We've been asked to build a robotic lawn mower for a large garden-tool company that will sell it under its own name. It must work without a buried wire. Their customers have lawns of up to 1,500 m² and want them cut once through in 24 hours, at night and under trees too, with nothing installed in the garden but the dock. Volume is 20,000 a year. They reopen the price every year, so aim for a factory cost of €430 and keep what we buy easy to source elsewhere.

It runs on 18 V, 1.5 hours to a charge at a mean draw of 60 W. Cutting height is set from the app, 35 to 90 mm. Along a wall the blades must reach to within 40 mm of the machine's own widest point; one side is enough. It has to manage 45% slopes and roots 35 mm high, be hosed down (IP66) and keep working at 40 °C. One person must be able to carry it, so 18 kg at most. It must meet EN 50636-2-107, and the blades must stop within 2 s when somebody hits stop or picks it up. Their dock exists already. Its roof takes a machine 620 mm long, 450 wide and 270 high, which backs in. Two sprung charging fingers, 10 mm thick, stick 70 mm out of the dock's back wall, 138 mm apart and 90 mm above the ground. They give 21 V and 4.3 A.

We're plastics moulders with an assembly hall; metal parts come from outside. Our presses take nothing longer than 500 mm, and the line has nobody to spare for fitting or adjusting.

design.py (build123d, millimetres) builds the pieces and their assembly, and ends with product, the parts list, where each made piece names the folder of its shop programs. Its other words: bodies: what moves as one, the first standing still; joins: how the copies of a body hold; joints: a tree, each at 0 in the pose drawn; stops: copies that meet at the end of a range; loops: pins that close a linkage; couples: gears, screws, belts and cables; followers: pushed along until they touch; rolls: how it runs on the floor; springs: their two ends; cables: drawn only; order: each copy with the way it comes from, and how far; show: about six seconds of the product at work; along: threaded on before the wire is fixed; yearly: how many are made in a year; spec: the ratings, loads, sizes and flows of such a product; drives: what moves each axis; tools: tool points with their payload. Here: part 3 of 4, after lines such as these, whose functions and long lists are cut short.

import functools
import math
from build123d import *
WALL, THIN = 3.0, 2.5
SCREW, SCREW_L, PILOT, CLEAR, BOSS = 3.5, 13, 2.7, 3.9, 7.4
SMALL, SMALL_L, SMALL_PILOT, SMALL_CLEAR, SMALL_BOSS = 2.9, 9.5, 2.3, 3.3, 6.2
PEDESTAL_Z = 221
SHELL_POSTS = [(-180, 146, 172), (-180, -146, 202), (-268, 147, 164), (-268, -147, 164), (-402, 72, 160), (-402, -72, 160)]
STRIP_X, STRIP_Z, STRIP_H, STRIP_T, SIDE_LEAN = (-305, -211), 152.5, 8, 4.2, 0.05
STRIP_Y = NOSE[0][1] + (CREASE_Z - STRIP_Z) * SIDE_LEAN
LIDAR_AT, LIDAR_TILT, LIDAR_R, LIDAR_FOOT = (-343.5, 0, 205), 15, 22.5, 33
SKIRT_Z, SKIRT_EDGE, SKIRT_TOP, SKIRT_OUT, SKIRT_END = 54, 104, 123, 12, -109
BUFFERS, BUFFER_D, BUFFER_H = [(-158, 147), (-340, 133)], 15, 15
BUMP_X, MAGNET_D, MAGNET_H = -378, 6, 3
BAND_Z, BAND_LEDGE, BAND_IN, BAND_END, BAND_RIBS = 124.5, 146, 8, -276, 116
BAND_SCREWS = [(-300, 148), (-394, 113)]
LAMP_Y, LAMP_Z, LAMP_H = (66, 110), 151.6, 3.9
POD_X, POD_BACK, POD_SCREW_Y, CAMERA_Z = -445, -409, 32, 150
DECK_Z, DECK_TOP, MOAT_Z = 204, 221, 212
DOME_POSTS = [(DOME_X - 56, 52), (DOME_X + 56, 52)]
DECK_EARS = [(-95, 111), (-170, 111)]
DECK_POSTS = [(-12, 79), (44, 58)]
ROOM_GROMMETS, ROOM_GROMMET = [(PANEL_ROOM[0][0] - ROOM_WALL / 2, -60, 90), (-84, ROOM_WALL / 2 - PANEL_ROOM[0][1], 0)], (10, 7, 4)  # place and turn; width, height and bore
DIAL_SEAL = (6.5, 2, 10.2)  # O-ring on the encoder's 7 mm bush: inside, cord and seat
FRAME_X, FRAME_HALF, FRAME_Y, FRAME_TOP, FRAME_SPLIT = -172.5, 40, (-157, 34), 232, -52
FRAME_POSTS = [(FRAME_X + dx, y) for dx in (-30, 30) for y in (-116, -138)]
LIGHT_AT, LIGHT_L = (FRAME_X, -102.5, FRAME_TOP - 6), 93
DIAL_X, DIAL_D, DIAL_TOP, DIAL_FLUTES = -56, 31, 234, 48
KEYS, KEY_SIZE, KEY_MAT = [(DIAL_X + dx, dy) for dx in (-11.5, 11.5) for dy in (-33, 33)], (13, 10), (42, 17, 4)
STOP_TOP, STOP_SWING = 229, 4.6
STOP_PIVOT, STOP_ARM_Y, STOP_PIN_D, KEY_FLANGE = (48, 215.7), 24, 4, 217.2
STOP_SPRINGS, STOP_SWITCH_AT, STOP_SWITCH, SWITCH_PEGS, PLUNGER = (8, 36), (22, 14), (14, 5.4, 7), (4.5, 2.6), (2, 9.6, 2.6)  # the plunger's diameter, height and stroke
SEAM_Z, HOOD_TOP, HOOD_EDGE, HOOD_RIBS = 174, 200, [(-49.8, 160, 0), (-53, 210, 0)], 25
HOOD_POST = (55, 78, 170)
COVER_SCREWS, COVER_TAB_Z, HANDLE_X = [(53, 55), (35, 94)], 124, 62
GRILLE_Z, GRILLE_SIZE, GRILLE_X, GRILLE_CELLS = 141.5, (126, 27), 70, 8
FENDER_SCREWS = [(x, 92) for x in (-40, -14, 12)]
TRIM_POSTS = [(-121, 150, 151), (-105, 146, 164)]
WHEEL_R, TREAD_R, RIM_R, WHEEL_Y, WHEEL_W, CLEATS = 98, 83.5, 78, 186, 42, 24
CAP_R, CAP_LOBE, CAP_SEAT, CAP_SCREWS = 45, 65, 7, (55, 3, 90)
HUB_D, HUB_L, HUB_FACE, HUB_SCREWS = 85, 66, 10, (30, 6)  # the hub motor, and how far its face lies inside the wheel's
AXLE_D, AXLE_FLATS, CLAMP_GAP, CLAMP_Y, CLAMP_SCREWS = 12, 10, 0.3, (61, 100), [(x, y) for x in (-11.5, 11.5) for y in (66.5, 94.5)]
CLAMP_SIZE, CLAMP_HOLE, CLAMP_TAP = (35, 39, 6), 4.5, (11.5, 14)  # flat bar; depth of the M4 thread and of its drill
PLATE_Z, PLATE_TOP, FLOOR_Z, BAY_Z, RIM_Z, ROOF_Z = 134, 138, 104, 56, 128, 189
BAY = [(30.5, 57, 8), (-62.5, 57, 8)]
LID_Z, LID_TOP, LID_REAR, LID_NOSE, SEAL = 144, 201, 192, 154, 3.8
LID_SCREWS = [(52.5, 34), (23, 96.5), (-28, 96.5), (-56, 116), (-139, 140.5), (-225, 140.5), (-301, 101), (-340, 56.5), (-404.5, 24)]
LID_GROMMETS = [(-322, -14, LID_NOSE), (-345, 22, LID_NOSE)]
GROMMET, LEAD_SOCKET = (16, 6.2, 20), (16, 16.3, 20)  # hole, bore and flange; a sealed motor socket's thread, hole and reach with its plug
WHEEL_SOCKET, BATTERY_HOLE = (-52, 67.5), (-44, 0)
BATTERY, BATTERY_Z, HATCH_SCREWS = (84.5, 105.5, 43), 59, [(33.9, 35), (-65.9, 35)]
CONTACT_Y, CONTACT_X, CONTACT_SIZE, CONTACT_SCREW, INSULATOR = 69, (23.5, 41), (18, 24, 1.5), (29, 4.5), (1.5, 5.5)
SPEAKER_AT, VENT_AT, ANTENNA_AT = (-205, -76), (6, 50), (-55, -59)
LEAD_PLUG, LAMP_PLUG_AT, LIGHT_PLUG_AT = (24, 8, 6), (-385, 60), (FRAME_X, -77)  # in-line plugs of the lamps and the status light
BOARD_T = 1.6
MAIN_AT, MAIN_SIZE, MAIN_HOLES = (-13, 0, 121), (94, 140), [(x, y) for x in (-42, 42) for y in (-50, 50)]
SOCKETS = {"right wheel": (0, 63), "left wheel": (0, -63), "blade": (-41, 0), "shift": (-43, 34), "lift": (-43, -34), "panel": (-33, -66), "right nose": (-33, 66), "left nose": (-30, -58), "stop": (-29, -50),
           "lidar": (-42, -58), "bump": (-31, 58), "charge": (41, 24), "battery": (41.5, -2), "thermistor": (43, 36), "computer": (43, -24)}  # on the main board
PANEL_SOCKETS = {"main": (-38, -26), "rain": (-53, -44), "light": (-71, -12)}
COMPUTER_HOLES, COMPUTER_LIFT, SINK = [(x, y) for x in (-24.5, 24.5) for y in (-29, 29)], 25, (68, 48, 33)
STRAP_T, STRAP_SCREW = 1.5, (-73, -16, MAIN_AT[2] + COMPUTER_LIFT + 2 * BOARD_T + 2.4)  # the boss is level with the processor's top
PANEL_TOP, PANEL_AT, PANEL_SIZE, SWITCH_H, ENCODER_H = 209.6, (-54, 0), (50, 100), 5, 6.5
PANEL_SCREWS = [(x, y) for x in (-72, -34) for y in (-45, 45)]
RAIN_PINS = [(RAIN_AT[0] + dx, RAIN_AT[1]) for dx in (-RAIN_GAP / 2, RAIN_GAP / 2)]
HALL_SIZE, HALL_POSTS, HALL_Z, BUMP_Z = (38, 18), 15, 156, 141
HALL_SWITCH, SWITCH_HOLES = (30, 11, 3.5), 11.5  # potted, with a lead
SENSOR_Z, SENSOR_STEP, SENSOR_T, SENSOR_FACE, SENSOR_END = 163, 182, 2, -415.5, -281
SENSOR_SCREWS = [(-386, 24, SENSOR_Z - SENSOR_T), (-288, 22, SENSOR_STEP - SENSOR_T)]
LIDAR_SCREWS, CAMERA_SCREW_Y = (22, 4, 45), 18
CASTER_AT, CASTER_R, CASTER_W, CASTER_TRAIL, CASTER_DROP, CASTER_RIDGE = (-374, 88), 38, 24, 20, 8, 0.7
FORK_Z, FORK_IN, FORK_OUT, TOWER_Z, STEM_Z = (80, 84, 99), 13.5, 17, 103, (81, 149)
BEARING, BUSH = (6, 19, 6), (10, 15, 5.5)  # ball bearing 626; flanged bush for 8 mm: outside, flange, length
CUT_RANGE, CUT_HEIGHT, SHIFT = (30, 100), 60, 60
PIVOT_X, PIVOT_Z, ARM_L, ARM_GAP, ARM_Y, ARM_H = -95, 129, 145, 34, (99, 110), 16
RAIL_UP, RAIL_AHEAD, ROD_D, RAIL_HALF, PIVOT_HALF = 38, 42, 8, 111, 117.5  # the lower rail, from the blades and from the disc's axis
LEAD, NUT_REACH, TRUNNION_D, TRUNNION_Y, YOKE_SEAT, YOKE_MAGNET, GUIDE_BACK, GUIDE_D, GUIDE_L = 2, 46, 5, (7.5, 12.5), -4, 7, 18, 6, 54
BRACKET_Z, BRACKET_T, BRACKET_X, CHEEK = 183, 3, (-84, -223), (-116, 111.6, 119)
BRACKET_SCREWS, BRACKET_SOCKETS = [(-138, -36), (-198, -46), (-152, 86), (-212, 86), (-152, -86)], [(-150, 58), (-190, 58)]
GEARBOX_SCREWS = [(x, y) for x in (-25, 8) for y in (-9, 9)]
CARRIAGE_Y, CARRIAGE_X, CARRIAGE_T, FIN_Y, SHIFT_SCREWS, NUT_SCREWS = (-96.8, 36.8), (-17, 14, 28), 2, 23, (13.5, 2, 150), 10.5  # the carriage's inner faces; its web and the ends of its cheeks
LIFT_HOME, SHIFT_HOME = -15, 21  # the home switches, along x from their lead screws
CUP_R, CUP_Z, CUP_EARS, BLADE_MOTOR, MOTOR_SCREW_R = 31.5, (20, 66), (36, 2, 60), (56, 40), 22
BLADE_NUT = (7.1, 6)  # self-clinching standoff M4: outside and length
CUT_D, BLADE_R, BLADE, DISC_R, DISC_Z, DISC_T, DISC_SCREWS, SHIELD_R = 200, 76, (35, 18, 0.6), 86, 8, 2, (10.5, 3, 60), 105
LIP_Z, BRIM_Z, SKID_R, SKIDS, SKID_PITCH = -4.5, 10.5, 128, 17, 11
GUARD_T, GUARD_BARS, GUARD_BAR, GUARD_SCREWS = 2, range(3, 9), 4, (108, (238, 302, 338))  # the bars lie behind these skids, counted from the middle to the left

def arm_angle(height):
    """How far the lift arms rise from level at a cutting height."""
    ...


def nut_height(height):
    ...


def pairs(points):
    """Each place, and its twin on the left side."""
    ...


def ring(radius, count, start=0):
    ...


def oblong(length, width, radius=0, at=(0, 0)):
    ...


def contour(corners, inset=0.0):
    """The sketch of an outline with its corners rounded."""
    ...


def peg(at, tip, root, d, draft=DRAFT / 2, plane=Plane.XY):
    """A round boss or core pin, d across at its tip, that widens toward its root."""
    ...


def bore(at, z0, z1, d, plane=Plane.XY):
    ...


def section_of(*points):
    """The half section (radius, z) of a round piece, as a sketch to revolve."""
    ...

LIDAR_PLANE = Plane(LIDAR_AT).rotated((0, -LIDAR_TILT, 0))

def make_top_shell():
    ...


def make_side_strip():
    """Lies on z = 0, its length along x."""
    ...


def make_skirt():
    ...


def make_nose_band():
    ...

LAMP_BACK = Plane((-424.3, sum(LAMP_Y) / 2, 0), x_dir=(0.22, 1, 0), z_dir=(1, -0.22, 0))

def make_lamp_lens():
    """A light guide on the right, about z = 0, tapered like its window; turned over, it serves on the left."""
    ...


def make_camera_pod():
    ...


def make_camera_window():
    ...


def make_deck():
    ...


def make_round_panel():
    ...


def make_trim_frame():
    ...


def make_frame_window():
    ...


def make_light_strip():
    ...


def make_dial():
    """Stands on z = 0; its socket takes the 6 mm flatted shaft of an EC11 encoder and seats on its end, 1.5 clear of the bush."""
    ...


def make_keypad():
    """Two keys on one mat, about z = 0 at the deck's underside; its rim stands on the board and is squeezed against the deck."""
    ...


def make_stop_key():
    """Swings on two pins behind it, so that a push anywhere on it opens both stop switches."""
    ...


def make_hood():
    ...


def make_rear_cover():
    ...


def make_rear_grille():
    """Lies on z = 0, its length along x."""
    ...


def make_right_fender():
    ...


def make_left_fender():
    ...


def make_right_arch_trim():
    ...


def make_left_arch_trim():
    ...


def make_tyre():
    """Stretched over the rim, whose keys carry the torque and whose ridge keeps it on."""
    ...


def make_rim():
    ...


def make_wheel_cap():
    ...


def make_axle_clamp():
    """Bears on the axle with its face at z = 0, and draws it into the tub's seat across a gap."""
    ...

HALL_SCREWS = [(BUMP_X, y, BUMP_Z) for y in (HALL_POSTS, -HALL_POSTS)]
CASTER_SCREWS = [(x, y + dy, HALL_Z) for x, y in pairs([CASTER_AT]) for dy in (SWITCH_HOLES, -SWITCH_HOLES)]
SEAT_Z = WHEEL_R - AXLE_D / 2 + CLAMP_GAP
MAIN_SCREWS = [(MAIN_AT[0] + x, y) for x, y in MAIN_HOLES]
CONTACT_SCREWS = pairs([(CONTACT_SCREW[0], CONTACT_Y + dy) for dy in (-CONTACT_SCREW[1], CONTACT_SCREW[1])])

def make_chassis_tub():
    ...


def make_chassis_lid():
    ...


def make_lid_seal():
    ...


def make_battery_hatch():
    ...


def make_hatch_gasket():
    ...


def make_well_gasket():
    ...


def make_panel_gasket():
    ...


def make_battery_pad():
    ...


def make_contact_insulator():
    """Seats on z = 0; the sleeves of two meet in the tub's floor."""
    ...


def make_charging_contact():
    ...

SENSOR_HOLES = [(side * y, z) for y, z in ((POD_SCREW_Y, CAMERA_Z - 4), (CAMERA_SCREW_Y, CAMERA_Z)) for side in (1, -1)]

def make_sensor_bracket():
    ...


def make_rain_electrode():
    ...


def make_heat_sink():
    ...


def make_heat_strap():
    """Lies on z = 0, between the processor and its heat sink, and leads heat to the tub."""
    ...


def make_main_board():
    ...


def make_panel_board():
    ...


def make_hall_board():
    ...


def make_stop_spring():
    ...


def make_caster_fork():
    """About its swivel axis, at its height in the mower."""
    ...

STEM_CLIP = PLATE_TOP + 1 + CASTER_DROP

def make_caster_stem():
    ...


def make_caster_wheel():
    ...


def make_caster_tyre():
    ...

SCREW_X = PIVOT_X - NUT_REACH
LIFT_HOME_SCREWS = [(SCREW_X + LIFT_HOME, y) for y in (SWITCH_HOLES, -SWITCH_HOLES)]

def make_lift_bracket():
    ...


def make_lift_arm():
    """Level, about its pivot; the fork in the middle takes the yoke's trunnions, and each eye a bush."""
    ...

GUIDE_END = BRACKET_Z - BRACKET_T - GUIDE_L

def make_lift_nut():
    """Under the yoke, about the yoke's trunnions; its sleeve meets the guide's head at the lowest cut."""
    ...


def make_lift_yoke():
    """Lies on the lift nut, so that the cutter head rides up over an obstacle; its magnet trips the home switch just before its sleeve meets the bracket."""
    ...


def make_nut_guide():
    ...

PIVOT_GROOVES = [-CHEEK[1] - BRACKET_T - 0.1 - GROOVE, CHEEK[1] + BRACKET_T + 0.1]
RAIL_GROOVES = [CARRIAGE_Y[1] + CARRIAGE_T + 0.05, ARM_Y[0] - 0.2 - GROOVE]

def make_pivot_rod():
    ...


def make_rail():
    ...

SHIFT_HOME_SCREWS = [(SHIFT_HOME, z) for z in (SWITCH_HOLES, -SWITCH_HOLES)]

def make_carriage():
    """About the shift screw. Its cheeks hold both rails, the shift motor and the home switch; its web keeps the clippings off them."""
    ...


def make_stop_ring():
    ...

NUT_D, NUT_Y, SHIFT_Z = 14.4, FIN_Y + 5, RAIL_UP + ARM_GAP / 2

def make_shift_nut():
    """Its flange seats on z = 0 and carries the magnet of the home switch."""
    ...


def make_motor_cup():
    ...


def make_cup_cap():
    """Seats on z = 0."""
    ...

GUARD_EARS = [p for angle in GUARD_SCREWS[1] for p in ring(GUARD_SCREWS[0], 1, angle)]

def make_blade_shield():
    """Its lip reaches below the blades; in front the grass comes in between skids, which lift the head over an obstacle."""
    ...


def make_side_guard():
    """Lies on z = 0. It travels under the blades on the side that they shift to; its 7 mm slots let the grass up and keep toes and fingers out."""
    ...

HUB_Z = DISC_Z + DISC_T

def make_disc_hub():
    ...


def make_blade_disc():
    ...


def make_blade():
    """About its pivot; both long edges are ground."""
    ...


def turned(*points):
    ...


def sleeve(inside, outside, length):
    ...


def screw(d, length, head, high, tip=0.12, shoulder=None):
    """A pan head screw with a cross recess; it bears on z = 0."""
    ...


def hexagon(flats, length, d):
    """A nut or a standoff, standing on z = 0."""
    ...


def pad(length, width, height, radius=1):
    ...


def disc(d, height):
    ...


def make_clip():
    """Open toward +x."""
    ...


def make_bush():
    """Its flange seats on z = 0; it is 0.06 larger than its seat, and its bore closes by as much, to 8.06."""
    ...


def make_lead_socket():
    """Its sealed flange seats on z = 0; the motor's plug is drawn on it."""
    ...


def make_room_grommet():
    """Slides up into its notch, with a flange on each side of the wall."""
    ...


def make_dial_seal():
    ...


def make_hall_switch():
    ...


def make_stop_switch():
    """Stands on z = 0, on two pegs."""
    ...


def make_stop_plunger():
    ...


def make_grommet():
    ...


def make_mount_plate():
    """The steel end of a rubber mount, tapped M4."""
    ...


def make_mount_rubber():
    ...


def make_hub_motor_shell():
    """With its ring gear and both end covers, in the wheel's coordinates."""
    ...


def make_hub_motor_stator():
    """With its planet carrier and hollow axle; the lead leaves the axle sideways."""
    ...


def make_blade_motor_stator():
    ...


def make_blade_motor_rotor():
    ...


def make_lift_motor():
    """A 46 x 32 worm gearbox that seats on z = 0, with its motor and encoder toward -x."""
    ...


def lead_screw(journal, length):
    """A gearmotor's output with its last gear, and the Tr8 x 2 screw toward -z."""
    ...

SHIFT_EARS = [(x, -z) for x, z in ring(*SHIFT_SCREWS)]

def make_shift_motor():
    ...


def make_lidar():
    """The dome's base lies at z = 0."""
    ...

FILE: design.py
def make_camera():
    """Seats on z = 0 and looks along z."""
    with BuildPart() as camera:
        extrude(contour(oblong(52, 21, 3)), 16)
        add([peg(p, 21, 16, 12, 0.2) for p in ring(15, 2)])
        add([bore(p, 0, 6, 3) for p in ring(CAMERA_SCREW_Y, 2)], mode=Mode.SUBTRACT)
    return camera.part


def make_computer():
    with BuildPart() as computer:
        extrude(contour(oblong(56, 85, 3)), BOARD_T)
        add([bore(p, 0, BOARD_T, 3.2) for p in COMPUTER_HOLES], mode=Mode.SUBTRACT)
        extrude(contour(oblong(24, 24)), BOARD_T + 2.4)  # processor
        for x, y in ((-10, -37), (10, -37), (-10, 37), (10, 37)):
            extrude(contour(oblong(15, 8, 0, (x, y))), BOARD_T + 6)  # sockets
    return computer.part


def make_battery():
    length, width, height = BATTERY
    with BuildPart() as pack:
        extrude(contour(oblong(length, width, 6)), height)
        chamfer(pack.edges().group_by(Axis.Z)[-1], 1.5)
        extrude(contour(oblong(8, 12, 1, (BATTERY_HOLE[0] - (BAY[0][0] + BAY[1][0]) / 2, 0))), height + 7)  # keyed socket
        extrude(contour(oblong(64, 18, 1, (0, 13))), -2)  # pull strap, folded flat
    return pack.part


def make_encoder_body():
    """EC11, standing on its board."""
    with BuildPart() as body:
        extrude(contour(oblong(12, 13.2, 0.5)), ENCODER_H)
        add(bore((0, 0), ENCODER_H, ENCODER_H + 7, 7))
        add([bore((0, 0), 2, ENCODER_H + 7, 6.06), bore((0, 0), 2, 4, 9)], mode=Mode.SUBTRACT)
    return body.part


def make_encoder_shaft():
    with BuildPart() as shaft:
        revolve(section_of((0, 2.05), (4.3, 2.05), (4.3, 3.95), (3, 3.95), (3, ENCODER_H + 15), (0, ENCODER_H + 15)))
        add(Solid.make_box(2, 8, 8, Plane((1.5, -4, ENCODER_H + 7.2))), mode=Mode.SUBTRACT)
    return shaft.part


# ---------------------------------------------------------------- assembly

UP, DOWN, REAR, FRONT, RIGHT, LEFT = (0, 0, 1), (0, 0, -1), (1, 0, 0), (-1, 0, 0), (0, 1, 0), (0, -1, 0)
OVER, ACROSS, ACROSS_LEFT = Rot(180, 0, 0), Rot(-90, 0, 0), Rot(90, 0, 0)  # a piece's z turned down, to the right and to the left
ARM_ANGLE = arm_angle(CUT_HEIGHT)
RAIL_X, RAIL_Z = PIVOT_X - ARM_L * math.cos(math.radians(ARM_ANGLE)), CUT_HEIGHT + RAIL_UP
HEAD = Vector(RAIL_X + RAIL_AHEAD, 0, CUT_HEIGHT)
SHIFT_AT = Vector(RAIL_X, CARRIAGE_Y[1] + CARRIAGE_T, CUT_HEIGHT + SHIFT_Z)
LIFT_SCREW_L, SHIFT_SCREW_L = 58, 90
CASTERS, CONTACTS = pairs([CASTER_AT]), pairs([(CONTACT_SCREW[0], CONTACT_Y)])
BOARD_TOP = MAIN_AT[2] + BOARD_T
COMPUTER_Z = BOARD_TOP + COMPUTER_LIFT


def from_above(points, z=0.0):
    """The places of screws whose heads bear down on z; a point's own height is added."""
    return [Pos(p[0], p[1], z + sum(p[2:3])) for p in points]


def from_below(points, z=0.0):
    return [place * OVER for place in from_above(points, z)]


if __name__ == "__main__":
    housing, small = screw(SCREW, SCREW_L, 6.6, 2.9, 0.8), screw(SMALL, SMALL_L, 5.5, 2.4, 0.8)
    m4x6, m4x8, m4x10, m4x16, m3x6, m3x8, m3x12 = *[screw(4, l, 8, 3.1) for l in (6, 8, 10, 16)], *[screw(3, l, 5.6, 2.4) for l in (6, 8, 12)]
    tyre, rim, cap, motor_shell, stator, clamp = make_tyre(), make_rim(), make_wheel_cap(), make_hub_motor_shell(), make_hub_motor_stator(), make_axle_clamp()
    fork, stem, caster_wheel, caster_tyre, bush, clip = make_caster_fork(), make_caster_stem(), make_caster_wheel(), make_caster_tyre(), make_bush(), make_clip()
    arm, rod, rail, stop_ring, blade = make_lift_arm(), make_pivot_rod(), make_rail(), make_stop_ring(), make_blade()
    strip, lens, keypad, contact, electrode, spring = make_side_strip(), make_lamp_lens(), make_keypad(), make_charging_contact(), make_rain_electrode(), make_stop_spring()
    grommet, mount_plate, mount_rubber, magnet, lamp = make_grommet(), make_mount_plate(), make_mount_rubber(), disc(MAGNET_D, MAGNET_H), pad(38, LAMP_H - 0.5, 2.5)
    inner_ring, outer_ring, spacer, shim = sleeve(BEARING[0], 10.2, BEARING[2]), sleeve(10.3, *BEARING[1:]), sleeve(6.2, 9, CASTER_W - 2 * BEARING[2]), sleeve(6.2, 9, FORK_IN - CASTER_W / 2)
    axle, lock_nut, nut, standoff = screw(6, 45, 10.5, 3.3), hexagon(10, 7, 6), hexagon(5.5, 2.4, 3), hexagon(5.5, COMPUTER_LIFT, 3)
    insulator, blade_screw, blade_nut = make_contact_insulator(), screw(4, 7, 10, 2, shoulder=(6, 1)), sleeve(4, *BLADE_NUT)
    socket, socket_nut, lead_plug, room_grommet = make_lead_socket(), hexagon(19, 3, LEAD_SOCKET[0]), pad(*LEAD_PLUG), make_room_grommet()
    hall_switch, stop_switch, plunger = make_hall_switch(), make_stop_switch(), make_stop_plunger()

    sockets = from_above(pairs([WHEEL_SOCKET]), FLOOR_Z) + from_above(BRACKET_SOCKETS, BRACKET_Z - BRACKET_T)
    wheels = [Plane((0, s * WHEEL_Y, WHEEL_R), x_dir=(-s, 0, 0), z_dir=(0, s, 0)).location for s in (1, -1)]
    casters = [Pos(x + CASTER_TRAIL, y, CASTER_R) * ACROSS for x, y in CASTERS]
    lamps = [Pos(0, 0, LAMP_Z), Pos(0, 0, LAMP_Z) * OVER]
    pivots = [Pos(PIVOT_X, 0, PIVOT_Z + k * ARM_GAP) for k in (0, 1)]
    rails = [Pos(RAIL_X, 0, RAIL_Z + k * ARM_GAP) for k in (0, 1)]
    head, shift, lift, main = Pos(HEAD), Pos(SHIFT_AT) * ACROSS, Pos(SCREW_X, 0, BRACKET_Z), Pos(*MAIN_AT[:2])
    shift_nut, flange = Pos(RAIL_X, NUT_Y, SHIFT_AT.Z) * ACROSS, Plane.YZ.offset(SENSOR_FACE + SENSOR_T).location
    cheek = Pos(RAIL_X, CARRIAGE_Y[1], SHIFT_AT.Z) * ACROSS_LEFT
    blades = [head * Rot(0, 0, 120 * k) * Pos(BLADE_R, 0) for k in range(3)]
    ahead = Plane((0, 0, CAMERA_Z), x_dir=LEFT, z_dir=FRONT).location
    assembly = Compound(children=[
        Location() * make_chassis_tub(),  # Chassis tub-1
        Location() * make_chassis_lid(),  # Chassis lid-1
        Pos(0, 0, PLATE_TOP) * make_lid_seal(),  # Lid seal-1
        *[p * housing for p in from_below(pairs(LID_SCREWS), PLATE_Z)],  # Lid screw
        *[p * socket for p in sockets],  # Motor socket
        *[p * Pos(0, 0, WALL) * socket_nut for p in sockets],  # Socket nut
        *[p * grommet for p in from_above(LID_GROMMETS)],  # Lid grommet
        Pos(*VENT_AT, LID_REAR) * disc(12, 0.5),  # Vent membrane-1
        Pos((BAY[0][0] + BAY[1][0]) / 2, 0, BATTERY_Z) * make_battery(),  # Battery-1
        Pos(-8, 0, BATTERY_Z + BATTERY[2]) * make_battery_pad(),  # Battery pad-1
        Pos(0, 0, BAY_Z - 2) * make_hatch_gasket(),  # Hatch gasket-1

        Location() * make_battery_hatch(),  # Battery hatch-1
        *[p * housing for p in from_below(pairs(HATCH_SCREWS), BAY_Z - 2 - WALL)],  # Hatch screw
        *[p * insulator for p in from_below(CONTACTS, FLOOR_Z) + from_above(CONTACTS, FLOOR_Z + WALL)],  # Contact insulator
        *[Pos(0, y, FLOOR_Z - INSULATOR[0]) * contact for _, y in CONTACTS],  # Charging contact
        *[p * m3x12 for p in from_below(CONTACT_SCREWS, FLOOR_Z - INSULATOR[0] - CONTACT_SIZE[2])],  # Contact screw
        *[p * nut for p in from_above(CONTACT_SCREWS, FLOOR_Z + WALL + INSULATOR[0])],  # Contact nut
        Pos(MAIN_AT) * make_main_board(),  # Main board-1
        *[p * small for p in from_above(MAIN_SCREWS, BOARD_TOP)],  # Main board screw
        *[main * p * standoff for p in from_above(COMPUTER_HOLES, BOARD_TOP)],  # Standoff
        *[main * p * m3x6 for p in from_below(COMPUTER_HOLES, MAIN_AT[2])],  # Standoff screw
        main * Pos(0, 0, COMPUTER_Z) * make_computer(),  # Navigation computer-1
        *[main * p * m3x6 for p in from_above(COMPUTER_HOLES, COMPUTER_Z + BOARD_T)],  # Computer screw
        Pos(0, 0, STRAP_SCREW[2]) * make_heat_strap(),  # Heat strap-1
        Pos(*STRAP_SCREW[:2], STRAP_SCREW[2] + STRAP_T) * small,  # Strap screw-1
        main * Pos(0, 0, STRAP_SCREW[2] + STRAP_T) * make_heat_sink(),  # Heat sink-1
        Pos(BUMP_X, 0, BUMP_Z) * Rot(0, 0, 90) * make_hall_board(),  # Hall board-1
        *[p * small for p in from_above(HALL_SCREWS, BOARD_T)],  # Hall board screw

        *[w * tyre for w in wheels],  # Tyre
        *[w * rim for w in wheels],  # Rim
        *[w * cap for w in wheels],  # Wheel cap
        *[w * motor_shell for w in wheels],  # Hub motor shell
        *[w * stator for w in wheels],  # Hub motor stator
        *[w * p * m4x8 for w in wheels for p in from_above(ring(*HUB_SCREWS), -CAP_SEAT)],  # Rim screw
        *[w * p * small for w in wheels for p in from_below(ring(*CAP_SCREWS), -HUB_FACE)],  # Wheel cap screw
        *[Pos(0, s * sum(CLAMP_Y) / 2, WHEEL_R - AXLE_D / 2) * clamp for s in (1, -1)],  # Axle clamp
        *[Pos(x, s * y, WHEEL_R - AXLE_D / 2 - CLAMP_SIZE[2]) * OVER * m4x16 for s in (1, -1) for x, y in CLAMP_SCREWS],  # Axle clamp screw

        *[p * bush for p in from_above(CASTERS, PLATE_TOP)],  # Upper swivel bush
        *[p * bush for p in from_below(CASTERS, TOWER_Z)],  # Lower swivel bush
        *[p * fork for p in from_above(CASTERS)],  # Caster fork
        *[p * stem for p in from_above(CASTERS)],  # Caster stem
        *[p * clip for p in from_above(CASTERS, STEM_CLIP)],  # Stem clip
        *[p * magnet for p in from_above(CASTERS, STEM_Z[1])],  # Stem magnet
        *[p * Rot(0, 0, 90) * hall_switch for p in from_above(CASTERS, HALL_Z)],  # Caster switch
        *[p * small for p in from_above(CASTER_SCREWS, HALL_SWITCH[2])],  # Caster switch screw
        *[c * caster_wheel for c in casters],  # Caster wheel
        *[c * caster_tyre for c in casters],  # Caster tyre
        *[c * side * Pos(0, 0, CASTER_W / 2 - BEARING[2]) * inner_ring for c in casters for side in (Location(), OVER)],  # Caster bearing inner ring
        *[c * side * Pos(0, 0, CASTER_W / 2 - BEARING[2]) * outer_ring for c in casters for side in (Location(), OVER)],  # Caster bearing outer ring
        *[c * Pos(0, 0, BEARING[2] - CASTER_W / 2) * spacer for c in casters],  # Bearing spacer
        *[c * side * Pos(0, 0, CASTER_W / 2) * shim for c in casters for side in (Location(), OVER)],  # Fork spacer
        *[c * Pos(0, 0, FORK_OUT) * axle for c in casters],  # Caster axle screw
        *[c * OVER * Pos(0, 0, FORK_OUT) * lock_nut for c in casters],  # Caster axle nut

        Location() * make_lift_bracket(),  # Lift bracket-1
        Pos(0, 0, BRACKET_Z) * make_well_gasket(),  # Well gasket-1
        *[p * housing for p in from_below(BRACKET_SCREWS, BRACKET_Z - BRACKET_T)],  # Bracket screw
        lift * make_lift_motor(),  # Lift motor-1
        lift * lead_screw(6, LIFT_SCREW_L),  # Lift lead screw-1
        *[lift * p * m3x6 for p in from_below(GEARBOX_SCREWS, -BRACKET_T)],  # Lift motor screw
        Pos(SCREW_X, 0, nut_height(CUT_HEIGHT)) * make_lift_nut(),  # Lift nut-1
        Pos(SCREW_X, 0, nut_height(CUT_HEIGHT)) * make_lift_yoke(),  # Lift yoke-1
        Pos(SCREW_X + LIFT_HOME, 0, nut_height(CUT_HEIGHT) + YOKE_MAGNET - MAGNET_H) * magnet,  # Lift magnet-1
        lift * Pos(LIFT_HOME, 0, -BRACKET_T) * OVER * Rot(0, 0, 90) * hall_switch,  # Lift home switch-1
        *[p * m3x6 for p in from_below(LIFT_HOME_SCREWS, BRACKET_Z - BRACKET_T - HALL_SWITCH[2])],  # Lift switch screw
        lift * Pos(GUIDE_BACK, 0, -BRACKET_T) * make_nut_guide(),  # Nut guide-1
        lift * Pos(GUIDE_BACK, 0) * m3x8,  # Guide screw-1
        *[p * Rot(0, ARM_ANGLE, 0) * arm for p in pivots],  # Lift arm
        *[p * side * Pos(0, 0, ARM_Y[1]) * bush for side in (ACROSS, ACROSS_LEFT) for p in pivots + rails],  # Arm bush
        *[p * ACROSS * rod for p in pivots],  # Pivot rod
        *[p * ACROSS * Pos(0, 0, y + 0.025) * clip for p in pivots for y in PIVOT_GROOVES],  # Pivot clip
        *[r * ACROSS * rail for r in rails],  # Rail
        *[r * ACROSS * Pos(0, 0, y + 0.025) * clip for y in RAIL_GROOVES for r in rails],  # Rail clip
        Pos(RAIL_X, 0, SHIFT_AT.Z) * make_carriage(),  # Carriage-1
        *[r * Pos(0, y) * ACROSS * stop_ring for y in (CARRIAGE_Y[0], FIN_Y + 1) for r in rails],  # Stop ring
        cheek * Pos(SHIFT_HOME, 0) * Rot(0, 0, 90) * hall_switch,  # Shift home switch-1
        *[cheek * p * m3x6 for p in from_above(SHIFT_HOME_SCREWS, HALL_SWITCH[2])],  # Shift switch screw
        shift * make_shift_motor(),  # Shift motor-1
        shift * lead_screw(4, SHIFT_SCREW_L),  # Shift lead screw-1
        *[shift * p * m3x6 for p in from_above(SHIFT_EARS, 3)],  # Shift motor screw
        head * make_motor_cup(),  # Motor cup-1
        *[r * side * Pos(0, 0, FIN_Y) * bush for side in (ACROSS, ACROSS_LEFT) for r in rails],  # Rail bush
        shift_nut * make_shift_nut(),  # Shift nut-1
        shift_nut * Pos(SHIFT_HOME, 0) * magnet,  # Shift magnet-1
        *[shift_nut * p * small for p in from_above(ring(NUT_SCREWS, 2), WALL)],  # Shift nut screw
        head * Pos(0, 0, CUP_Z[1]) * make_cup_cap(),  # Cup cap-1
        *[head * p * small for p in from_above(ring(*CUP_EARS), CUP_Z[1] + WALL)],  # Cup cap screw
        head * make_blade_motor_stator(),  # Blade motor stator-1
        head * make_blade_motor_rotor(),  # Blade motor rotor-1
        *[head * p * m4x8 for p in from_below(ring(MOTOR_SCREW_R, 3, 60), CUP_Z[0] - 1)],  # Blade motor screw
        head * make_blade_shield(),  # Blade shield-1
        *[head * p * m4x10 for p in from_below(ring(MOTOR_SCREW_R, 3), CUP_Z[0] - WALL)],  # Shield screw
        head * Pos(0, 0, LIP_Z - GUARD_T) * make_side_guard(),  # Side guard-1
        *[head * p * small for p in from_below(GUARD_EARS, LIP_Z - GUARD_T)],  # Guard screw
        head * make_disc_hub(),  # Disc hub-1
        head * Pos(13.5, 0, HUB_Z + 3.5) * Rot(0, 90, 0) * turned((0, -2), (1, -2), (1, 0), (2, 0), (2, -9.5), (1.5, -10), (0, -10)),  # Hub set screw-1
        head * Pos(0, 0, DISC_Z) * OVER * m4x10,  # Hub screw-1
        head * make_blade_disc(),  # Blade disc-1
        *[head * p * m4x8 for p in from_below(ring(*DISC_SCREWS), DISC_Z)],  # Disc screw
        *[b * Pos(0, 0, 1) * blade_nut for b in blades],  # Blade nut
        *[b * blade for b in blades],  # Blade
        *[b * OVER * blade_screw for b in blades],  # Blade screw

        Location() * make_sensor_bracket(),  # Sensor bracket-1
        *[p * housing for p in from_above(pairs(SENSOR_SCREWS), SENSOR_T)],  # Sensor bracket screw
        LIDAR_PLANE.location * make_lidar(),  # Lidar-1
        *[LIDAR_PLANE.location * p * m3x6 for p in from_below(ring(*LIDAR_SCREWS), -LIDAR_FOOT - SENSOR_T)],  # Lidar screw
        Pos(SENSOR_FACE, 0) * ahead * make_camera(),  # Camera-1
        *[flange * p * m3x6 for p in from_above(SENSOR_HOLES[2:])],  # Camera screw
        Location() * make_camera_pod(),  # Camera pod-1
        *[flange * p * small for p in from_above(SENSOR_HOLES[:2])],  # Pod screw
        Pos(POD_X + 5, 0) * ahead * make_camera_window(),  # Camera window-1

        Location() * make_skirt(),  # Skirt-1
        Pos(BUMP_X, 0, SKIRT_TOP + 9 - MAGNET_H) * magnet,  # Bump magnet-1
        *[p * mount_rubber for p in from_above(pairs(BUFFERS), SKIRT_TOP)],  # Skirt mount rubber
        *[p * mount_plate for p in from_above(pairs(BUFFERS), SKIRT_TOP) + from_below(pairs(BUFFERS), PLATE_TOP)],  # Skirt mount plate
        *[p * m4x6 for p in from_above(pairs(BUFFERS), PLATE_TOP + THIN)],  # Mount screw
        *[p * m4x6 for p in from_below(pairs(BUFFERS), SKIRT_TOP - THIN)],  # Skirt screw
        Location() * make_nose_band(),  # Nose band-1
        *[p * housing for p in from_below(pairs(BAND_SCREWS), BAND_Z)],  # Band screw
        *[p * lens for p in lamps],  # Lamp lens
        *[p * LAMP_BACK.location * lamp for p in lamps],  # Head lamp
        *[p * lead_plug for p in from_above(pairs([LAMP_PLUG_AT]), PLATE_TOP)],  # Lamp plug
        Location() * make_top_shell(),  # Top shell-1
        *[p * housing for p in from_below(SHELL_POSTS, -WALL)],  # Shell screw
        *[Plane((sum(STRIP_X) / 2, s * STRIP_Y, STRIP_Z), x_dir=REAR, z_dir=(0, s, SIDE_LEAN)).location * strip for s in (1, -1)],  # Side strip
        Location() * make_trim_frame(),  # Trim frame-1
        *[p * small for p in from_below(FRAME_POSTS, PEDESTAL_Z - WALL)],  # Frame screw
        Pos(0, 0, FRAME_TOP - 1.8) * make_frame_window(),  # Frame window-1
        Pos(LIGHT_AT) * make_light_strip(),  # Light strip-1
        Pos(LIGHT_AT) * OVER * pad(6, LIGHT_L - 13, 2),  # Status light-1
        Pos(*LIGHT_PLUG_AT, MOAT_Z) * lead_plug,  # Light plug-1
        Location() * make_right_arch_trim(),  # Right arch trim-1
        Location() * make_left_arch_trim(),  # Left arch trim-1
        *[p * housing for p in from_below(pairs(TRIM_POSTS), -WALL)],  # Trim screw

        Location() * make_deck(),  # Deck-1
        Pos(0, 0, LID_TOP) * make_panel_gasket(),  # Panel gasket-1
        *[Pos(x, y, DECK_Z) * Rot(0, 0, turn) * room_grommet for x, y, turn in ROOM_GROMMETS],  # Deck grommet
        Pos(DIAL_X, 0, DECK_TOP - 1 + DIAL_SEAL[1] / 2) * make_dial_seal(),  # Dial seal-1
        *[p * housing for p in from_above(pairs(DECK_EARS), DECK_Z + WALL)],  # Deck ear screw
        *[p * housing for p in from_below(pairs(DECK_POSTS), HOOD_TOP - THIN)],  # Deck screw
        Pos(*SPEAKER_AT, MOAT_Z - WALL) * OVER * disc(28, 5.5),  # Speaker-1
        Pos(*ANTENNA_AT, DECK_TOP - WALL) * OVER * pad(40, 15, 1),  # Antenna-1
        Location() * make_round_panel(),  # Round panel-1
        *[p * small for p in from_below(pairs(DOME_POSTS), MOAT_Z - WALL)],  # Round panel screw
        *[Pos(DIAL_X, y, DECK_TOP - WALL) * keypad for _, y in KEYS[:2]],  # Keypad
        *[p * electrode for p in from_above(RAIN_PINS, DECK_TOP - 0.8)],  # Rain electrode
        Pos(*PANEL_AT, PANEL_TOP - BOARD_T) * make_panel_board(),  # Panel board-1
        *[p * small for p in from_below(PANEL_SCREWS, PANEL_TOP - BOARD_T)],  # Panel board screw
        Pos(DIAL_X, 0, PANEL_TOP) * make_encoder_body(),  # Dial encoder-1
        Pos(DIAL_X, 0, PANEL_TOP) * make_encoder_shaft(),  # Dial encoder shaft-1
        Pos(DIAL_X, 0, DECK_TOP + 1) * make_dial(),  # Dial-1
        Location() * make_stop_key(),  # Stop key-1
        *[p * stop_switch for p in from_above(pairs([STOP_SWITCH_AT]), HOOD_TOP)],  # Stop switch
        *[p * plunger for p in from_above(pairs([STOP_SWITCH_AT]), HOOD_TOP)],  # Stop switch plunger
        *[p * spring for p in from_above(pairs([STOP_SPRINGS]), HOOD_TOP)],  # Stop spring
        Location() * make_hood(),  # Hood-1
        *[p * housing for p in from_below(pairs([HOOD_POST]), -WALL)],  # Hood screw
        Location() * make_right_fender(),  # Right fender-1
        Location() * make_left_fender(),  # Left fender-1
        *[p * housing for p in from_above(pairs(FENDER_SCREWS), HOOD_TOP + WALL)],  # Fender screw
        Location() * make_rear_cover(),  # Rear cover-1
        *[p * housing for p in from_below(pairs(COVER_SCREWS), COVER_TAB_Z - WALL)],  # Cover screw
        Plane.YZ.offset(GRILLE_X).location * Pos(0, GRILLE_Z) * make_rear_grille(),  # Rear grille-1
    ])


# ---------------------------------------------------------------- product

def copies(name, count, group=0):
    """The names of a piece's copies, count to a group."""
    return [f"{name}-{group * count + k + 1}" for k in range(count)]


def made(material, finish, *names, **more):
    return {name: {"folder": name.lower().replace(" ", "_"), "material": material, "finish": finish, **more} for name in names}


def bought(what, *names, **more):
    return {name: {"bought": what, **more} for name in names}


def threads(d, pitch, places, z0, z1, male=False):
    return [{"male": male, "d": d, "pitch": pitch, "from": [*p, z0], "to": [*p, z1]} for p in places]


def put(names, way=None, travel=20, **more):
    return {"put": [names] if isinstance(names, str) else names, **({"from": way, "travel": travel} if way else {}), **more}


def cable(d, *stops, finish="black rubber"):
    """A cable through stops (x, y, z) on the chassis or (body, point); a stop's direction is given after it, or follows its neighbours."""
    stops = [s if isinstance(s[0], str) else ("chassis", s) for s in stops]
    points = [Vector(s[1]) for s in stops]
    ways = [(b - a).normalized() for a, b in zip(points, points[1:])]
    return {"d": d, "finish": finish, "through": [[s[0], list(p), list(s[2] if len(s) > 2 else (a + b).normalized())] for s, p, a, b in zip(stops, points, [ways[0], *ways], [*ways, ways[-1]])]}


def plug(name, aside=0):
    """A cable's end in a socket of the main board."""
    return "chassis", (MAIN_AT[0] + SOCKETS[name][0], SOCKETS[name][1] + aside, BOARD_TOP + 1), DOWN


def under_panel(name, way):
    return "chassis", (*PANEL_SOCKETS[name], PANEL_TOP - BOARD_T - 1), way


def on_computer(x, y, way):
    return "chassis", (MAIN_AT[0] + x, y, COMPUTER_Z + BOARD_T + 6), way


def beside_well(side, z):
    """The way from the nose to the electronics box, between the cutter well and the lid."""
    return [(-294, side * 58, 146), (-276, side * 108, z - 2), ("chassis", (-252, side * 126, z), REAR), ("chassis", (-84.4, side * 125.8, z), REAR), ("chassis", (-73.2, side * 117.5, z), (0.3, -side, 0))]


def service_loop(side, z):
    """The slack that lies beside the computer."""
    return [(-62, side * 82, z), ("chassis", (-6, side * 78, z), REAR), ("chassis", (8, side * 64, z), (0, -side, 0)), ("chassis", (-6, side * 50, z), FRONT)]


def from_nose(side, z):
    """A lead's way from outside through its side's grommet into the electronics box."""
    x, y, _ = LID_GROMMETS[side > 0]
    return [(x - 14, y + side * 20, 166), ("chassis", (x, y, LID_NOSE - 1.5), DOWN), (x + 16, y + side * 8, 143), *beside_well(side, z), *service_loop(side, z)]


def lead_plug_end(x, y, z, end):
    return "chassis", (x + end * LEAD_PLUG[0] / 2, y, z + LEAD_PLUG[2] / 2), REAR


def through_room(k, way):
    return "chassis", (*ROOM_GROMMETS[k][:2], DECK_Z + ROOM_GROMMET[1] / 2), way


def under_bracket(k):
    """A cable's end in the plug of one of the lift bracket's sockets."""
    return "chassis", (*BRACKET_SOCKETS[k], BRACKET_Z - BRACKET_T - LEAD_SOCKET[2]), UP


def over_bracket(k, way):
    return "chassis", (*BRACKET_SOCKETS[k], BRACKET_Z - BRACKET_T + 7), way


def over_well(y):
    return [("chassis", (-112, y, 193), REAR), ("chassis", (-82, y, 192.5), (1, 0, -0.1))]


BLACK, GLOSS, ORANGE, STEEL = "#2b2b2d plastic", "#0c0c0e plastic", "#f0502d plastic", "stainless steel"
ORIGIN, SIDES, POLES = [(0, 0)], (("right", 1), ("left", -1)), ((1, "red rubber"), (-1, "black rubber"))
HUB_MOTOR = "brushless geared hub motor 18 V 30 W, planetary 15:1, 4.5 N m rated and 8 N m peak, 85 x 66, with Hall encoder and lip seal"
BLADE_DRIVE = "brushless outer-rotor mower motor 18 V 75 W, 2500 rpm, 0.28 N m, sealed, with Hall encoder"
LIFT_DRIVE = "worm gear motor 12 V 60 rpm, 0.28 N m, 46 x 32, with lip seal, Hall encoder and lead screw Tr8 x 2"
SHIFT_DRIVE = "gear motor 20 mm 12 V 480 rpm, 0.04 N m, sealed IP65, with flange, Hall encoder and lead screw Tr8 x 2"
ENCODER, MOUNT = "EC11 incremental encoder with push switch and sealed shaft, 15 mm flatted shaft", "anti-vibration bobbin 15 x 15, M4 female at both ends"
MICROSWITCH = "sealed snap-action switch, normally closed, gold contacts, 1 N, IP67, with pegs and lead"
LIFT_RANGE = [arm_angle(h) - ARM_ANGLE for h in CUT_RANGE]

pieces = {
    **made("ASA", "#85858e paint", "Top shell"),
    **made("ASA", BLACK, "Skirt", "Nose band", "Camera pod", "Deck", "Hood", "Rear cover", "Right fender", "Left fender", "Right arch trim", "Left arch trim", "Dial", "Wheel cap"),
    **made("ASA", ORANGE, "Stop key", "Side strip"),
    **made("ASA", GLOSS, "Trim frame", "Rear grille"),
    **made("PC", GLOSS, "Round panel", "Frame window"),
    **made("PC", "#8fe3ee plastic", "Light strip"),
    **made("PC", "clear", "Lamp lens", "Camera window"),
    **made("aluminium A380", "black paint", "Chassis tub", threads=threads(4, 0.7, pairs(CLAMP_SCREWS), SEAT_Z, SEAT_Z + CLAMP_TAP[0])),
    **made("PP-GF30", BLACK, "Chassis lid", "Battery hatch", "Rim", "Motor cup", "Cup cap", "Blade shield", "Caster wheel"),
    **made("PBT-GF30 V0", BLACK, "Contact insulator"),
    **made("aluminium A380", "aluminium", "Lift arm"),
    **made("PA6-GF30", BLACK, "Caster fork"),
    **made("steel DC01", "zinc steel", "Blade disc"),
    **made("acetal (POM)", "white plastic", "Lift nut", threads=threads(8, LEAD, ORIGIN, GUIDE_END - nut_height(CUT_RANGE[0]), YOKE_SEAT)),
    **made("acetal (POM)", "white plastic", "Lift yoke"),
    **made("acetal (POM)", "white plastic", "Shift nut", threads=threads(8, LEAD, ORIGIN, -9, WALL)),
    **made("TPU", "#1a1a1a rubber", "Tyre", "Caster tyre"),
    **made("silicone", "#3a3a3c rubber", "Keypad", "Lid seal"),
    **made("rubber EPDM", "black rubber", "Stop ring"),
    **made("foam", "black rubber", "Hatch gasket", "Well gasket", "Panel gasket", "Battery pad"),
    **made("structural steel S355", "zinc steel", "Axle clamp"),
    **made("galvanised steel DX51D", "zinc steel", "Lift bracket", threads=threads(3, 0.5, LIFT_HOME_SCREWS, BRACKET_Z - BRACKET_T, BRACKET_Z)),
    **made("galvanised steel DX51D", "zinc steel", "Carriage", "Side guard"),
    **made("aluminium 5052-H32", "aluminium", "Sensor bracket", "Heat strap"),
    **made("aluminium 6063-T6", "black anodised aluminium", "Heat sink"),
    **made("aluminium 6061-T6", "aluminium", "Disc hub"),
    **made("stainless steel 303", STEEL, "Pivot rod"),
    **made("stainless steel 304", STEEL, "Nut guide", "Rain electrode", "Stop spring"),
    **made("stainless steel 420", STEEL, "Blade", "Rail", "Caster stem"),
    **made("brass C260", "nickel", "Charging contact"),
    **made("FR4", "green", "Main board", "Panel board", "Hall board"),  # all are lacquered against damp after soldering
    **bought(HUB_MOTOR, "Hub motor shell", material="aluminium", finish="black paint", grams=480, threads=threads(4, 0.7, ring(*HUB_SCREWS), -HUB_FACE, -HUB_FACE - 7)),
    **bought(HUB_MOTOR, "Hub motor stator", material="steel", finish="zinc steel", grams=850),
    **bought(BLADE_DRIVE, "Blade motor stator", material="aluminium", finish="aluminium", grams=190, threads=threads(4, 0.7, ring(MOTOR_SCREW_R, 6), CUP_Z[0] + WALL, CUP_Z[0] + WALL + 4.6)),
    **bought(BLADE_DRIVE, "Blade motor rotor", material="steel", finish="steel", grams=140, threads=threads(4, 0.7, ORIGIN, HUB_Z, HUB_Z + 9)),
    **bought(LIFT_DRIVE, "Lift motor", material="zinc", finish="zinc", grams=160, threads=threads(3, 0.5, GEARBOX_SCREWS, 0, 5)),
    **bought(LIFT_DRIVE, "Lift lead screw", material=STEEL, finish=STEEL, grams=30, threads=threads(8, LEAD, ORIGIN, -1.5, -LIFT_SCREW_L, True)),
    **bought(SHIFT_DRIVE, "Shift motor", material="steel", finish="zinc steel", grams=55),
    **bought(SHIFT_DRIVE, "Shift lead screw", material=STEEL, finish=STEEL, grams=40, threads=threads(8, LEAD, ORIGIN, -1.5, -SHIFT_SCREW_L, True)),
    **bought("lithium-ion battery pack 18 V 5 Ah, 5S2P, 20 A, with protection board, fuse, thermistor and pull strap", "Battery", material="PC-ABS", finish="black plastic", grams=800),
    **bought("3D lidar 360 x 59 degrees, 905 nm class 1, 9 to 27 V 6.5 W, 100 Mbit Ethernet, IP67", "Lidar", material="aluminium", finish=GLOSS, grams=265, threads=threads(3, 0.5, ring(*LIDAR_SCREWS), -LIDAR_FOOT, 6 - LIDAR_FOOT)),
    **bought("stereo camera module, USB, 5 V 1.5 W, sealed", "Camera", material="aluminium", finish=GLOSS, grams=45, threads=threads(3, 0.5, ring(CAMERA_SCREW_Y, 2), 0, 6)),
    **bought("single-board computer 85 x 56, 5 V 7 W, with Ethernet, USB, Wi-Fi, Bluetooth and a 1 W audio amplifier", "Navigation computer", material="FR4", finish="green", grams=50),
    **bought("sealed mylar speaker, 28 mm, 8 ohm 0.5 W", "Speaker", material="steel", finish="zinc steel", grams=8),
    **bought("self-adhesive flexible antenna 2.4 GHz", "Antenna", material="PET", finish="black plastic", grams=1),
    **bought("weldable vent membrane 12 mm, on a polypropylene carrier", "Vent membrane", material="PP", finish="white plastic", grams=0.1),
    **bought("sealed LED bar, white, 12 V 0.7 W", "Head lamp", material="aluminium", finish="white plastic", grams=2),
    **bought("sealed LED bar, ice blue, 12 V 0.4 W", "Status light", material="aluminium", finish="white plastic", grams=3),
    **bought(ENCODER, "Dial encoder", material="zinc steel", finish="zinc steel", grams=4.5),
    **bought(ENCODER, "Dial encoder shaft", material="aluminium", finish="aluminium", grams=1),
    **bought(MOUNT, "Skirt mount rubber", material="rubber CR", finish="black rubber", grams=2.4),
    **bought(MOUNT, "Skirt mount plate", material="zinc steel", finish="zinc steel", grams=2.3, threads=threads(4, 0.7, ORIGIN, 0, 4)),
    **bought("push-in rubber grommet for a 16 mm hole, 3 mm panel, moulded onto its harness", "Lid grommet", material="rubber EPDM", finish="black rubber", grams=2),
    **bought("panel socket M16 with flange seal and plug, IP67, 3 poles of 10 A and 5 of 1 A", "Motor socket", material="PA6", finish="black plastic", grams=12, threads=threads(LEAD_SOCKET[0], 1, ORIGIN, 0, 7, True)),
    **bought("panel nut M16 x 1, 19 across flats, 3 thick", "Socket nut", material="brass", finish="nickel", grams=3, threads=threads(LEAD_SOCKET[0], 1, ORIGIN, 0, 3)),
    **bought("slide-in rubber grommet 10 x 7 for a 2.4 mm wall, moulded onto its leads", "Deck grommet", material="rubber EPDM", finish="black rubber", grams=0.4),
    **bought("ORING 6.5x2", "Dial seal", material="rubber EPDM"),
    **bought("in-line plug and socket, 2 poles, keyed, IP67, in a self-adhesive holder", "Lamp plug", "Light plug", material="PA6", finish="black plastic", grams=2),
    **bought("potted omnipolar Hall switch 20 mT, 3 to 24 V, open drain, IP67, flange mount 30 x 11, with lead", "Caster switch", "Lift home switch", "Shift home switch", material="PBT-GF30", finish="black plastic", grams=3),
    **bought(MICROSWITCH, "Stop switch", material="PBT-GF30", finish="black plastic", grams=1),
    **bought(MICROSWITCH, "Stop switch plunger", material="acetal (POM)", finish="white plastic", grams=0.05),
    **bought("flanged plain bush 8 x 10 x 5.5, flange 15, plastic, bore E10 after pressing", "Upper swivel bush", "Lower swivel bush", "Rail bush", "Arm bush", material="acetal (POM)", finish="dark grey plastic", grams=0.4),
    **bought("brass hex spacer M3 x 25, tapped through", "Standoff", material="brass", finish="brass", grams=4.8, threads=threads(3, 0.5, ORIGIN, 0, COMPUTER_LIFT)),
    **bought("round spacer M6 x 12, outside 9, steel", "Bearing spacer", material="zinc steel", finish="zinc steel", grams=3),
    **bought("round spacer M6 x 1.5, outside 9, steel", "Fork spacer", material="zinc steel", finish="zinc steel", grams=0.4),
    **bought("mower blade shoulder screw M4 x 7, shoulder 6 x 1, with locking patch", "Blade screw", material=STEEL, finish=STEEL, grams=2, threads=threads(4, 0.7, ORIGIN, -1, -7, True)),
    **bought("BEARING 626, 2RS", "Caster bearing inner ring", material="bearing steel 100Cr6", finish="steel", grams=2.5),
    **bought("BEARING 626, 2RS", "Caster bearing outer ring", material="bearing steel 100Cr6", finish="steel", grams=6),
    **bought("TAPPING 3.5x13", "Lid screw", "Hatch screw", "Bracket screw", "Sensor bracket screw", "Band screw", "Shell screw", "Trim screw", "Deck ear screw", "Deck screw", "Hood screw", "Fender screw", "Cover screw"),
    **bought("TAPPING 2.9x9.5", "Main board screw", "Strap screw", "Hall board screw", "Caster switch screw", "Guard screw", "Wheel cap screw", "Shift nut screw", "Cup cap screw", "Pod screw", "Frame screw", "Round panel screw", "Panel board screw"),
    **bought("ISO7045 M4x6 with nylon patch", "Mount screw", "Skirt screw", finish=STEEL),
    **bought("ISO7045 M4x8 with thread lock patch", "Rim screw", "Disc screw", "Blade motor screw", finish=STEEL),
    **bought("ISO7045 M4x10 with thread lock patch", "Shield screw", "Hub screw", finish=STEEL),
    **bought("ISO7045 M3x6 with thread lock patch", "Standoff screw", "Computer screw", "Lift motor screw", "Shift motor screw", "Lift switch screw", "Shift switch screw", "Lidar screw", "Camera screw", finish=STEEL),
    **bought("ISO7045 M3x8 with sealing and locking patch", "Guide screw", finish=STEEL),
    **bought("ISO7045 M3x12 with sealing and locking patch", "Contact screw", finish=STEEL),
    **bought("ISO7045 M4x16 with thread lock patch", "Axle clamp screw", finish=STEEL),
    **bought("ISO7380 M6x45", "Caster axle screw", finish=STEEL),
    **bought("ISO7040 M6", "Caster axle nut", finish=STEEL),
    **bought("ISO4032 M3", "Contact nut", finish=STEEL),
    **bought("ISO4026 M4x10 with thread lock patch", "Hub set screw", finish=STEEL),
    **bought("STANDOFF M4x6", "Blade nut"),
    **bought("DIN6799 6", "Stem clip", "Pivot clip", "Rail clip"),

    **bought("MAGNET 6x3", "Stem magnet", "Bump magnet", "Lift magnet", "Shift magnet"),
}


def each(k, **counts):
    """The copies of one side: so many of each piece named."""
    return [c for name, count in counts.items() for c in copies(name.replace("_", " "), count, k)]


ARM_BUSHES = copies("Arm bush", 8)
bodies = {
    "chassis": ["Chassis tub-1"],
    **{f"{side} wheel": each(k, Tyre=1, Rim=1, Wheel_cap=1, Hub_motor_shell=1, Rim_screw=6, Wheel_cap_screw=3) for k, (side, _) in enumerate(SIDES)},
    **{f"{side} caster": each(k, Caster_fork=1, Caster_stem=1, Stem_clip=1, Stem_magnet=1, Caster_bearing_inner_ring=2, Bearing_spacer=1, Fork_spacer=2, Caster_axle_screw=1, Caster_axle_nut=1) for k, (side, _) in enumerate(SIDES)},
    **{f"{side} caster wheel": each(k, Caster_wheel=1, Caster_tyre=1, Caster_bearing_outer_ring=2) for k, (side, _) in enumerate(SIDES)},
    **{name: [f"Lift arm-{k + 1}", *ARM_BUSHES[k::2]] for k, name in enumerate(("lower arm", "upper arm"))},
    "lift nut": ["Lift nut-1", "Lift yoke-1", "Lift magnet-1"],
    "lift screw": ["Lift lead screw-1"], "shift screw": ["Shift lead screw-1"],
    "rail frame": each(0, Rail=2, Rail_clip=4, Carriage=1, Stop_ring=4, Shift_motor=1, Shift_motor_screw=2, Shift_home_switch=1, Shift_switch_screw=2),
    "cutter head": each(0, Motor_cup=1, Rail_bush=4, Shift_nut=1, Shift_magnet=1, Shift_nut_screw=2, Cup_cap=1, Cup_cap_screw=2, Blade_motor_stator=1, Blade_motor_screw=3, Blade_shield=1, Shield_screw=3, Side_guard=1, Guard_screw=3),
    "blade disc": each(0, Blade_motor_rotor=1, Disc_hub=1, Hub_set_screw=1, Hub_screw=1, Blade_disc=1, Disc_screw=3, Blade_nut=3, Blade_screw=3),
    **{f"blade {k}": [f"Blade-{k}"] for k in (1, 2, 3)},
    "stop key": ["Stop key-1"], **{f"stop switch {k}": [f"Stop switch plunger-{k}"] for k in (1, 2)}, "dial": ["Dial-1", "Dial encoder shaft-1"],
}

joins = [
    *[[c, "Chassis tub-1", "press"] for c in each(0, Upper_swivel_bush=2, Lower_swivel_bush=2)],
    *[[c, "Motor cup-1", "press"] for c in copies("Rail bush", 4)],
    *[[c, f"Lift arm-{k % 2 + 1}", "press"] for k, c in enumerate(ARM_BUSHES)],
    *[[c, "Blade disc-1", "press"] for c in copies("Blade nut", 3)],
    *[[c, "Deck-1", "press"] for c in each(0, Rain_electrode=2, Keypad=2, Deck_grommet=2, Dial_seal=1)],
    *[[c, "Hood-1", "press"] for c in copies("Stop switch", 2)], ["Lift magnet-1", "Lift yoke-1", "press"], ["Shift magnet-1", "Shift nut-1", "press"],
    *[[f"{a}-{k}", f"{b}-{k}", how] for k in (1, 2) for a, b, how in (("Tyre", "Rim", "press"), ("Caster tyre", "Caster wheel", "press"), ("Caster stem", "Caster fork", "press"), ("Stem magnet", "Caster stem", "glue"), ("Head lamp", "Lamp lens", "glue"))],
    *[[c, f"Caster wheel-{k + 1}", "press"] for k in (0, 1) for c in copies("Caster bearing outer ring", 2, k)],
    *[[c, "Deck-1", "glue"] for c in ("Speaker-1", "Antenna-1", "Panel gasket-1", "Light plug-1")],
    *[[c, "Carriage-1", "glue"] for c in copies("Stop ring", 4)],
    *[[c, host, "glue"] for name, host in (("Side strip", "Top shell-1"), ("Lamp lens", "Nose band-1"), ("Lamp plug", "Chassis tub-1")) for c in copies(name, 2)],
    *[[f"{a}-1", f"{b}-1", "glue"] for a, b in (("Battery pad", "Battery"), ("Well gasket", "Lift bracket"), ("Heat strap", "Navigation computer"), ("Heat sink", "Heat strap"), ("Camera window", "Camera pod"),
                                                ("Frame window", "Trim frame"), ("Light strip", "Trim frame"), ("Status light", "Light strip"), ("Rear grille", "Rear cover"), ("Bump magnet", "Skirt"))],
    ["Dial-1", "Dial encoder shaft-1", "press"], ["Dial encoder-1", "Panel board-1", "solder"], ["Lift yoke-1", "Lift nut-1", "rests"], ["Vent membrane-1", "Chassis lid-1", "weld"],
    ["Lift motor-1", "Lift bracket-1", "glue"], *[[c, "Chassis tub-1", "glue"] for c in copies("Contact insulator", 2)], *[[f"Charging contact-{k}", f"Contact insulator-{k}", "glue"] for k in (1, 2)],
]


def joint(name, kind, on, at, axis, moves=None, **more):
    return {"name": name, "type": kind, "on": on, "moves": moves or name, "at": list(at), "axis": axis, **more}


joints = [
    *[joint(f"{side} wheel", "hinge", "chassis", (0, s * WHEEL_Y, WHEEL_R), LEFT) for side, s in SIDES],
    *[joint(f"{side} caster", "turn-slide", "chassis", (CASTER_AT[0], s * CASTER_AT[1], TOWER_Z), UP, range=[-CASTER_DROP, 0], lifted=True, holds_by="load") for side, s in SIDES],
    *[joint(f"{side} caster wheel", "hinge", f"{side} caster", (CASTER_AT[0] + CASTER_TRAIL, s * CASTER_AT[1], CASTER_R), LEFT) for side, s in SIDES],
    joint("cutter lift", "hinge", "chassis", (PIVOT_X, 0, PIVOT_Z + ARM_GAP), RIGHT, "upper arm", range=LIFT_RANGE),
    joint("lower arm", "hinge", "chassis", (PIVOT_X, 0, PIVOT_Z), RIGHT, range=LIFT_RANGE),
    joint("rail frame", "hinge", "upper arm", (RAIL_X, 0, RAIL_Z + ARM_GAP), LEFT, range=LIFT_RANGE),
    joint("lift nut", "slide", "chassis", (SCREW_X, 0, nut_height(CUT_HEIGHT)), UP, range=[nut_height(h) - nut_height(CUT_HEIGHT) for h in CUT_RANGE]),
    joint("lift screw", "hinge", "chassis", (SCREW_X, 0, BRACKET_Z), UP),
    joint("cutter shift", "slide", "rail frame", (RAIL_X, 0, RAIL_Z), LEFT, "cutter head", range=[0, SHIFT]),
    joint("shift screw", "hinge", "rail frame", SHIFT_AT, LEFT),
    joint("blade disc", "hinge", "cutter head", HEAD, DOWN),
    *[joint(f"blade {k + 1}", "hinge", "blade disc", HEAD + Vector(p), UP) for k, p in enumerate(ring(BLADE_R, 3))],
    joint("stop key", "hinge", "chassis", (STOP_PIVOT[0], 0, STOP_PIVOT[1]), LEFT, range=[0, STOP_SWING]),
    *[joint(f"stop switch {k + 1}", "slide", "chassis", (*p, HOOD_TOP + STOP_SWITCH[2]), UP, range=[-PLUNGER[2], 0]) for k, p in enumerate(pairs([STOP_SWITCH_AT]))],
    joint("dial", "hinge", "chassis", (DIAL_X, 0, DECK_TOP), UP),
]

order = [
    put("Chassis tub-1"), put(copies("Upper swivel bush", 2), UP), put(copies("Lower swivel bush", 2), DOWN), put(copies("Motor socket", 2), DOWN, 60), put(copies("Socket nut", 2), UP),
    put(copies("Contact insulator", 2), DOWN, 60), put(copies("Contact insulator", 2, 1), UP, 40), put(copies("Charging contact", 2), DOWN, 60), put(copies("Contact screw", 4), DOWN), put(copies("Contact nut", 4), UP),
    {"group": "shift nut", "steps": [put("Shift nut-1"), put("Shift magnet-1", RIGHT)]},
    {"group": "head", "steps": [
        put("Motor cup-1"), put(copies("Rail bush", 2), RIGHT), put(copies("Rail bush", 2, 1), LEFT), put("@shift nut", RIGHT), put(copies("Shift nut screw", 2), RIGHT),
        put(["Blade motor stator-1", "Blade motor rotor-1"], UP, 65), put(copies("Blade motor screw", 3), DOWN), put("Cup cap-1", UP), put(copies("Cup cap screw", 2), UP),
        put("Disc hub-1", DOWN), put("Hub set screw-1", REAR), put("Hub screw-1", DOWN)]},
    {"group": "slide", "steps": [
        put("Carriage-1"), put("Shift home switch-1", LEFT), put(copies("Shift switch screw", 2), LEFT), put(copies("Stop ring", 2), RIGHT), put(copies("Stop ring", 2, 1), LEFT),
        put("@head", path=[[0, -8, 0], [70, 0, 0]]), put(["Shift motor-1", "Shift lead screw-1"], RIGHT, 100), put(copies("Shift motor screw", 2), RIGHT)]},
    {"group": "yoke", "steps": [put("Lift yoke-1"), put("Lift magnet-1", UP)]},
    *[{"group": name, "steps": [put(f"Lift arm-{k + 1}"), put(ARM_BUSHES[k:4:2], RIGHT), put(ARM_BUSHES[k + 4::2], LEFT)]} for k, name in enumerate(("lower arm", "upper arm"))],
    {"group": "cutter", "steps": [
        put("Lift bracket-1"), put(copies("Motor socket", 2, 1), DOWN), put(copies("Socket nut", 2, 1), UP), put("Well gasket-1", UP), put(["Lift motor-1", "Lift lead screw-1"], UP, 60), put(copies("Lift motor screw", 4), DOWN),
        put("Lift home switch-1", DOWN), put(copies("Lift switch screw", 2), DOWN), put("@yoke", DOWN, 50), put("Lift nut-1", DOWN, 40), put("Nut guide-1", DOWN, 60), put("Guide screw-1", UP),
        put("@upper arm", (math.cos(math.radians(ARM_ANGLE)), 0, -math.sin(math.radians(ARM_ANGLE))), 180), put("@lower arm", DOWN, 40), put(copies("Pivot rod", 2), RIGHT, 240), put(copies("Pivot clip", 4), FRONT),
        put("@slide", FRONT, 120), put(copies("Rail", 2), RIGHT, 230), put(copies("Rail clip", 4), FRONT)]},
    put("@cutter", DOWN, 160), put(copies("Bracket screw", len(BRACKET_SCREWS)), DOWN), put("Blade shield-1", DOWN), put(copies("Shield screw", 3), DOWN),
    {"group": "electronics", "steps": [
        put("Main board-1"), put(copies("Standoff", 4), UP), put(copies("Standoff screw", 4), DOWN), put("Navigation computer-1", UP), put(copies("Computer screw", 4), UP), put("Heat strap-1", UP), put("Heat sink-1", UP)]},
    put("@electronics", UP, 40), put(copies("Main board screw", 4), UP), put("Strap screw-1", UP), put("Hall board-1", UP), put(copies("Hall board screw", 2), UP),
    {"group": "lid", "steps": [put("Chassis lid-1"), put(copies("Lid grommet", 2), UP), put("Vent membrane-1", UP)]},
    put("Lid seal-1", UP), put("@lid", UP, 80), put(copies("Lid screw", 2 * len(LID_SCREWS)), DOWN),
    put(each(0, Skirt_mount_rubber=4, Skirt_mount_plate=8), DOWN), put(copies("Mount screw", 4), UP),
    {"group": "sensors", "steps": [
        put("Sensor bracket-1"), put("Lidar-1", list(LIDAR_PLANE.z_dir)), put(copies("Lidar screw", 4), list(-LIDAR_PLANE.z_dir)), put("Camera-1", FRONT), put(copies("Camera screw", 2), REAR),
        put("Camera pod-1", FRONT, 40), put(copies("Pod screw", 2), REAR), put("Camera window-1", FRONT)]},
    put("@sensors", UP, 80), put(copies("Sensor bracket screw", 4), UP),
    {"group": "band", "steps": [put("Nose band-1"), put(copies("Lamp lens", 2), FRONT), put(copies("Head lamp", 2), REAR)]},
    put("@band", DOWN, 100), put(copies("Band screw", 4), DOWN), put(copies("Lamp plug", 2), UP),
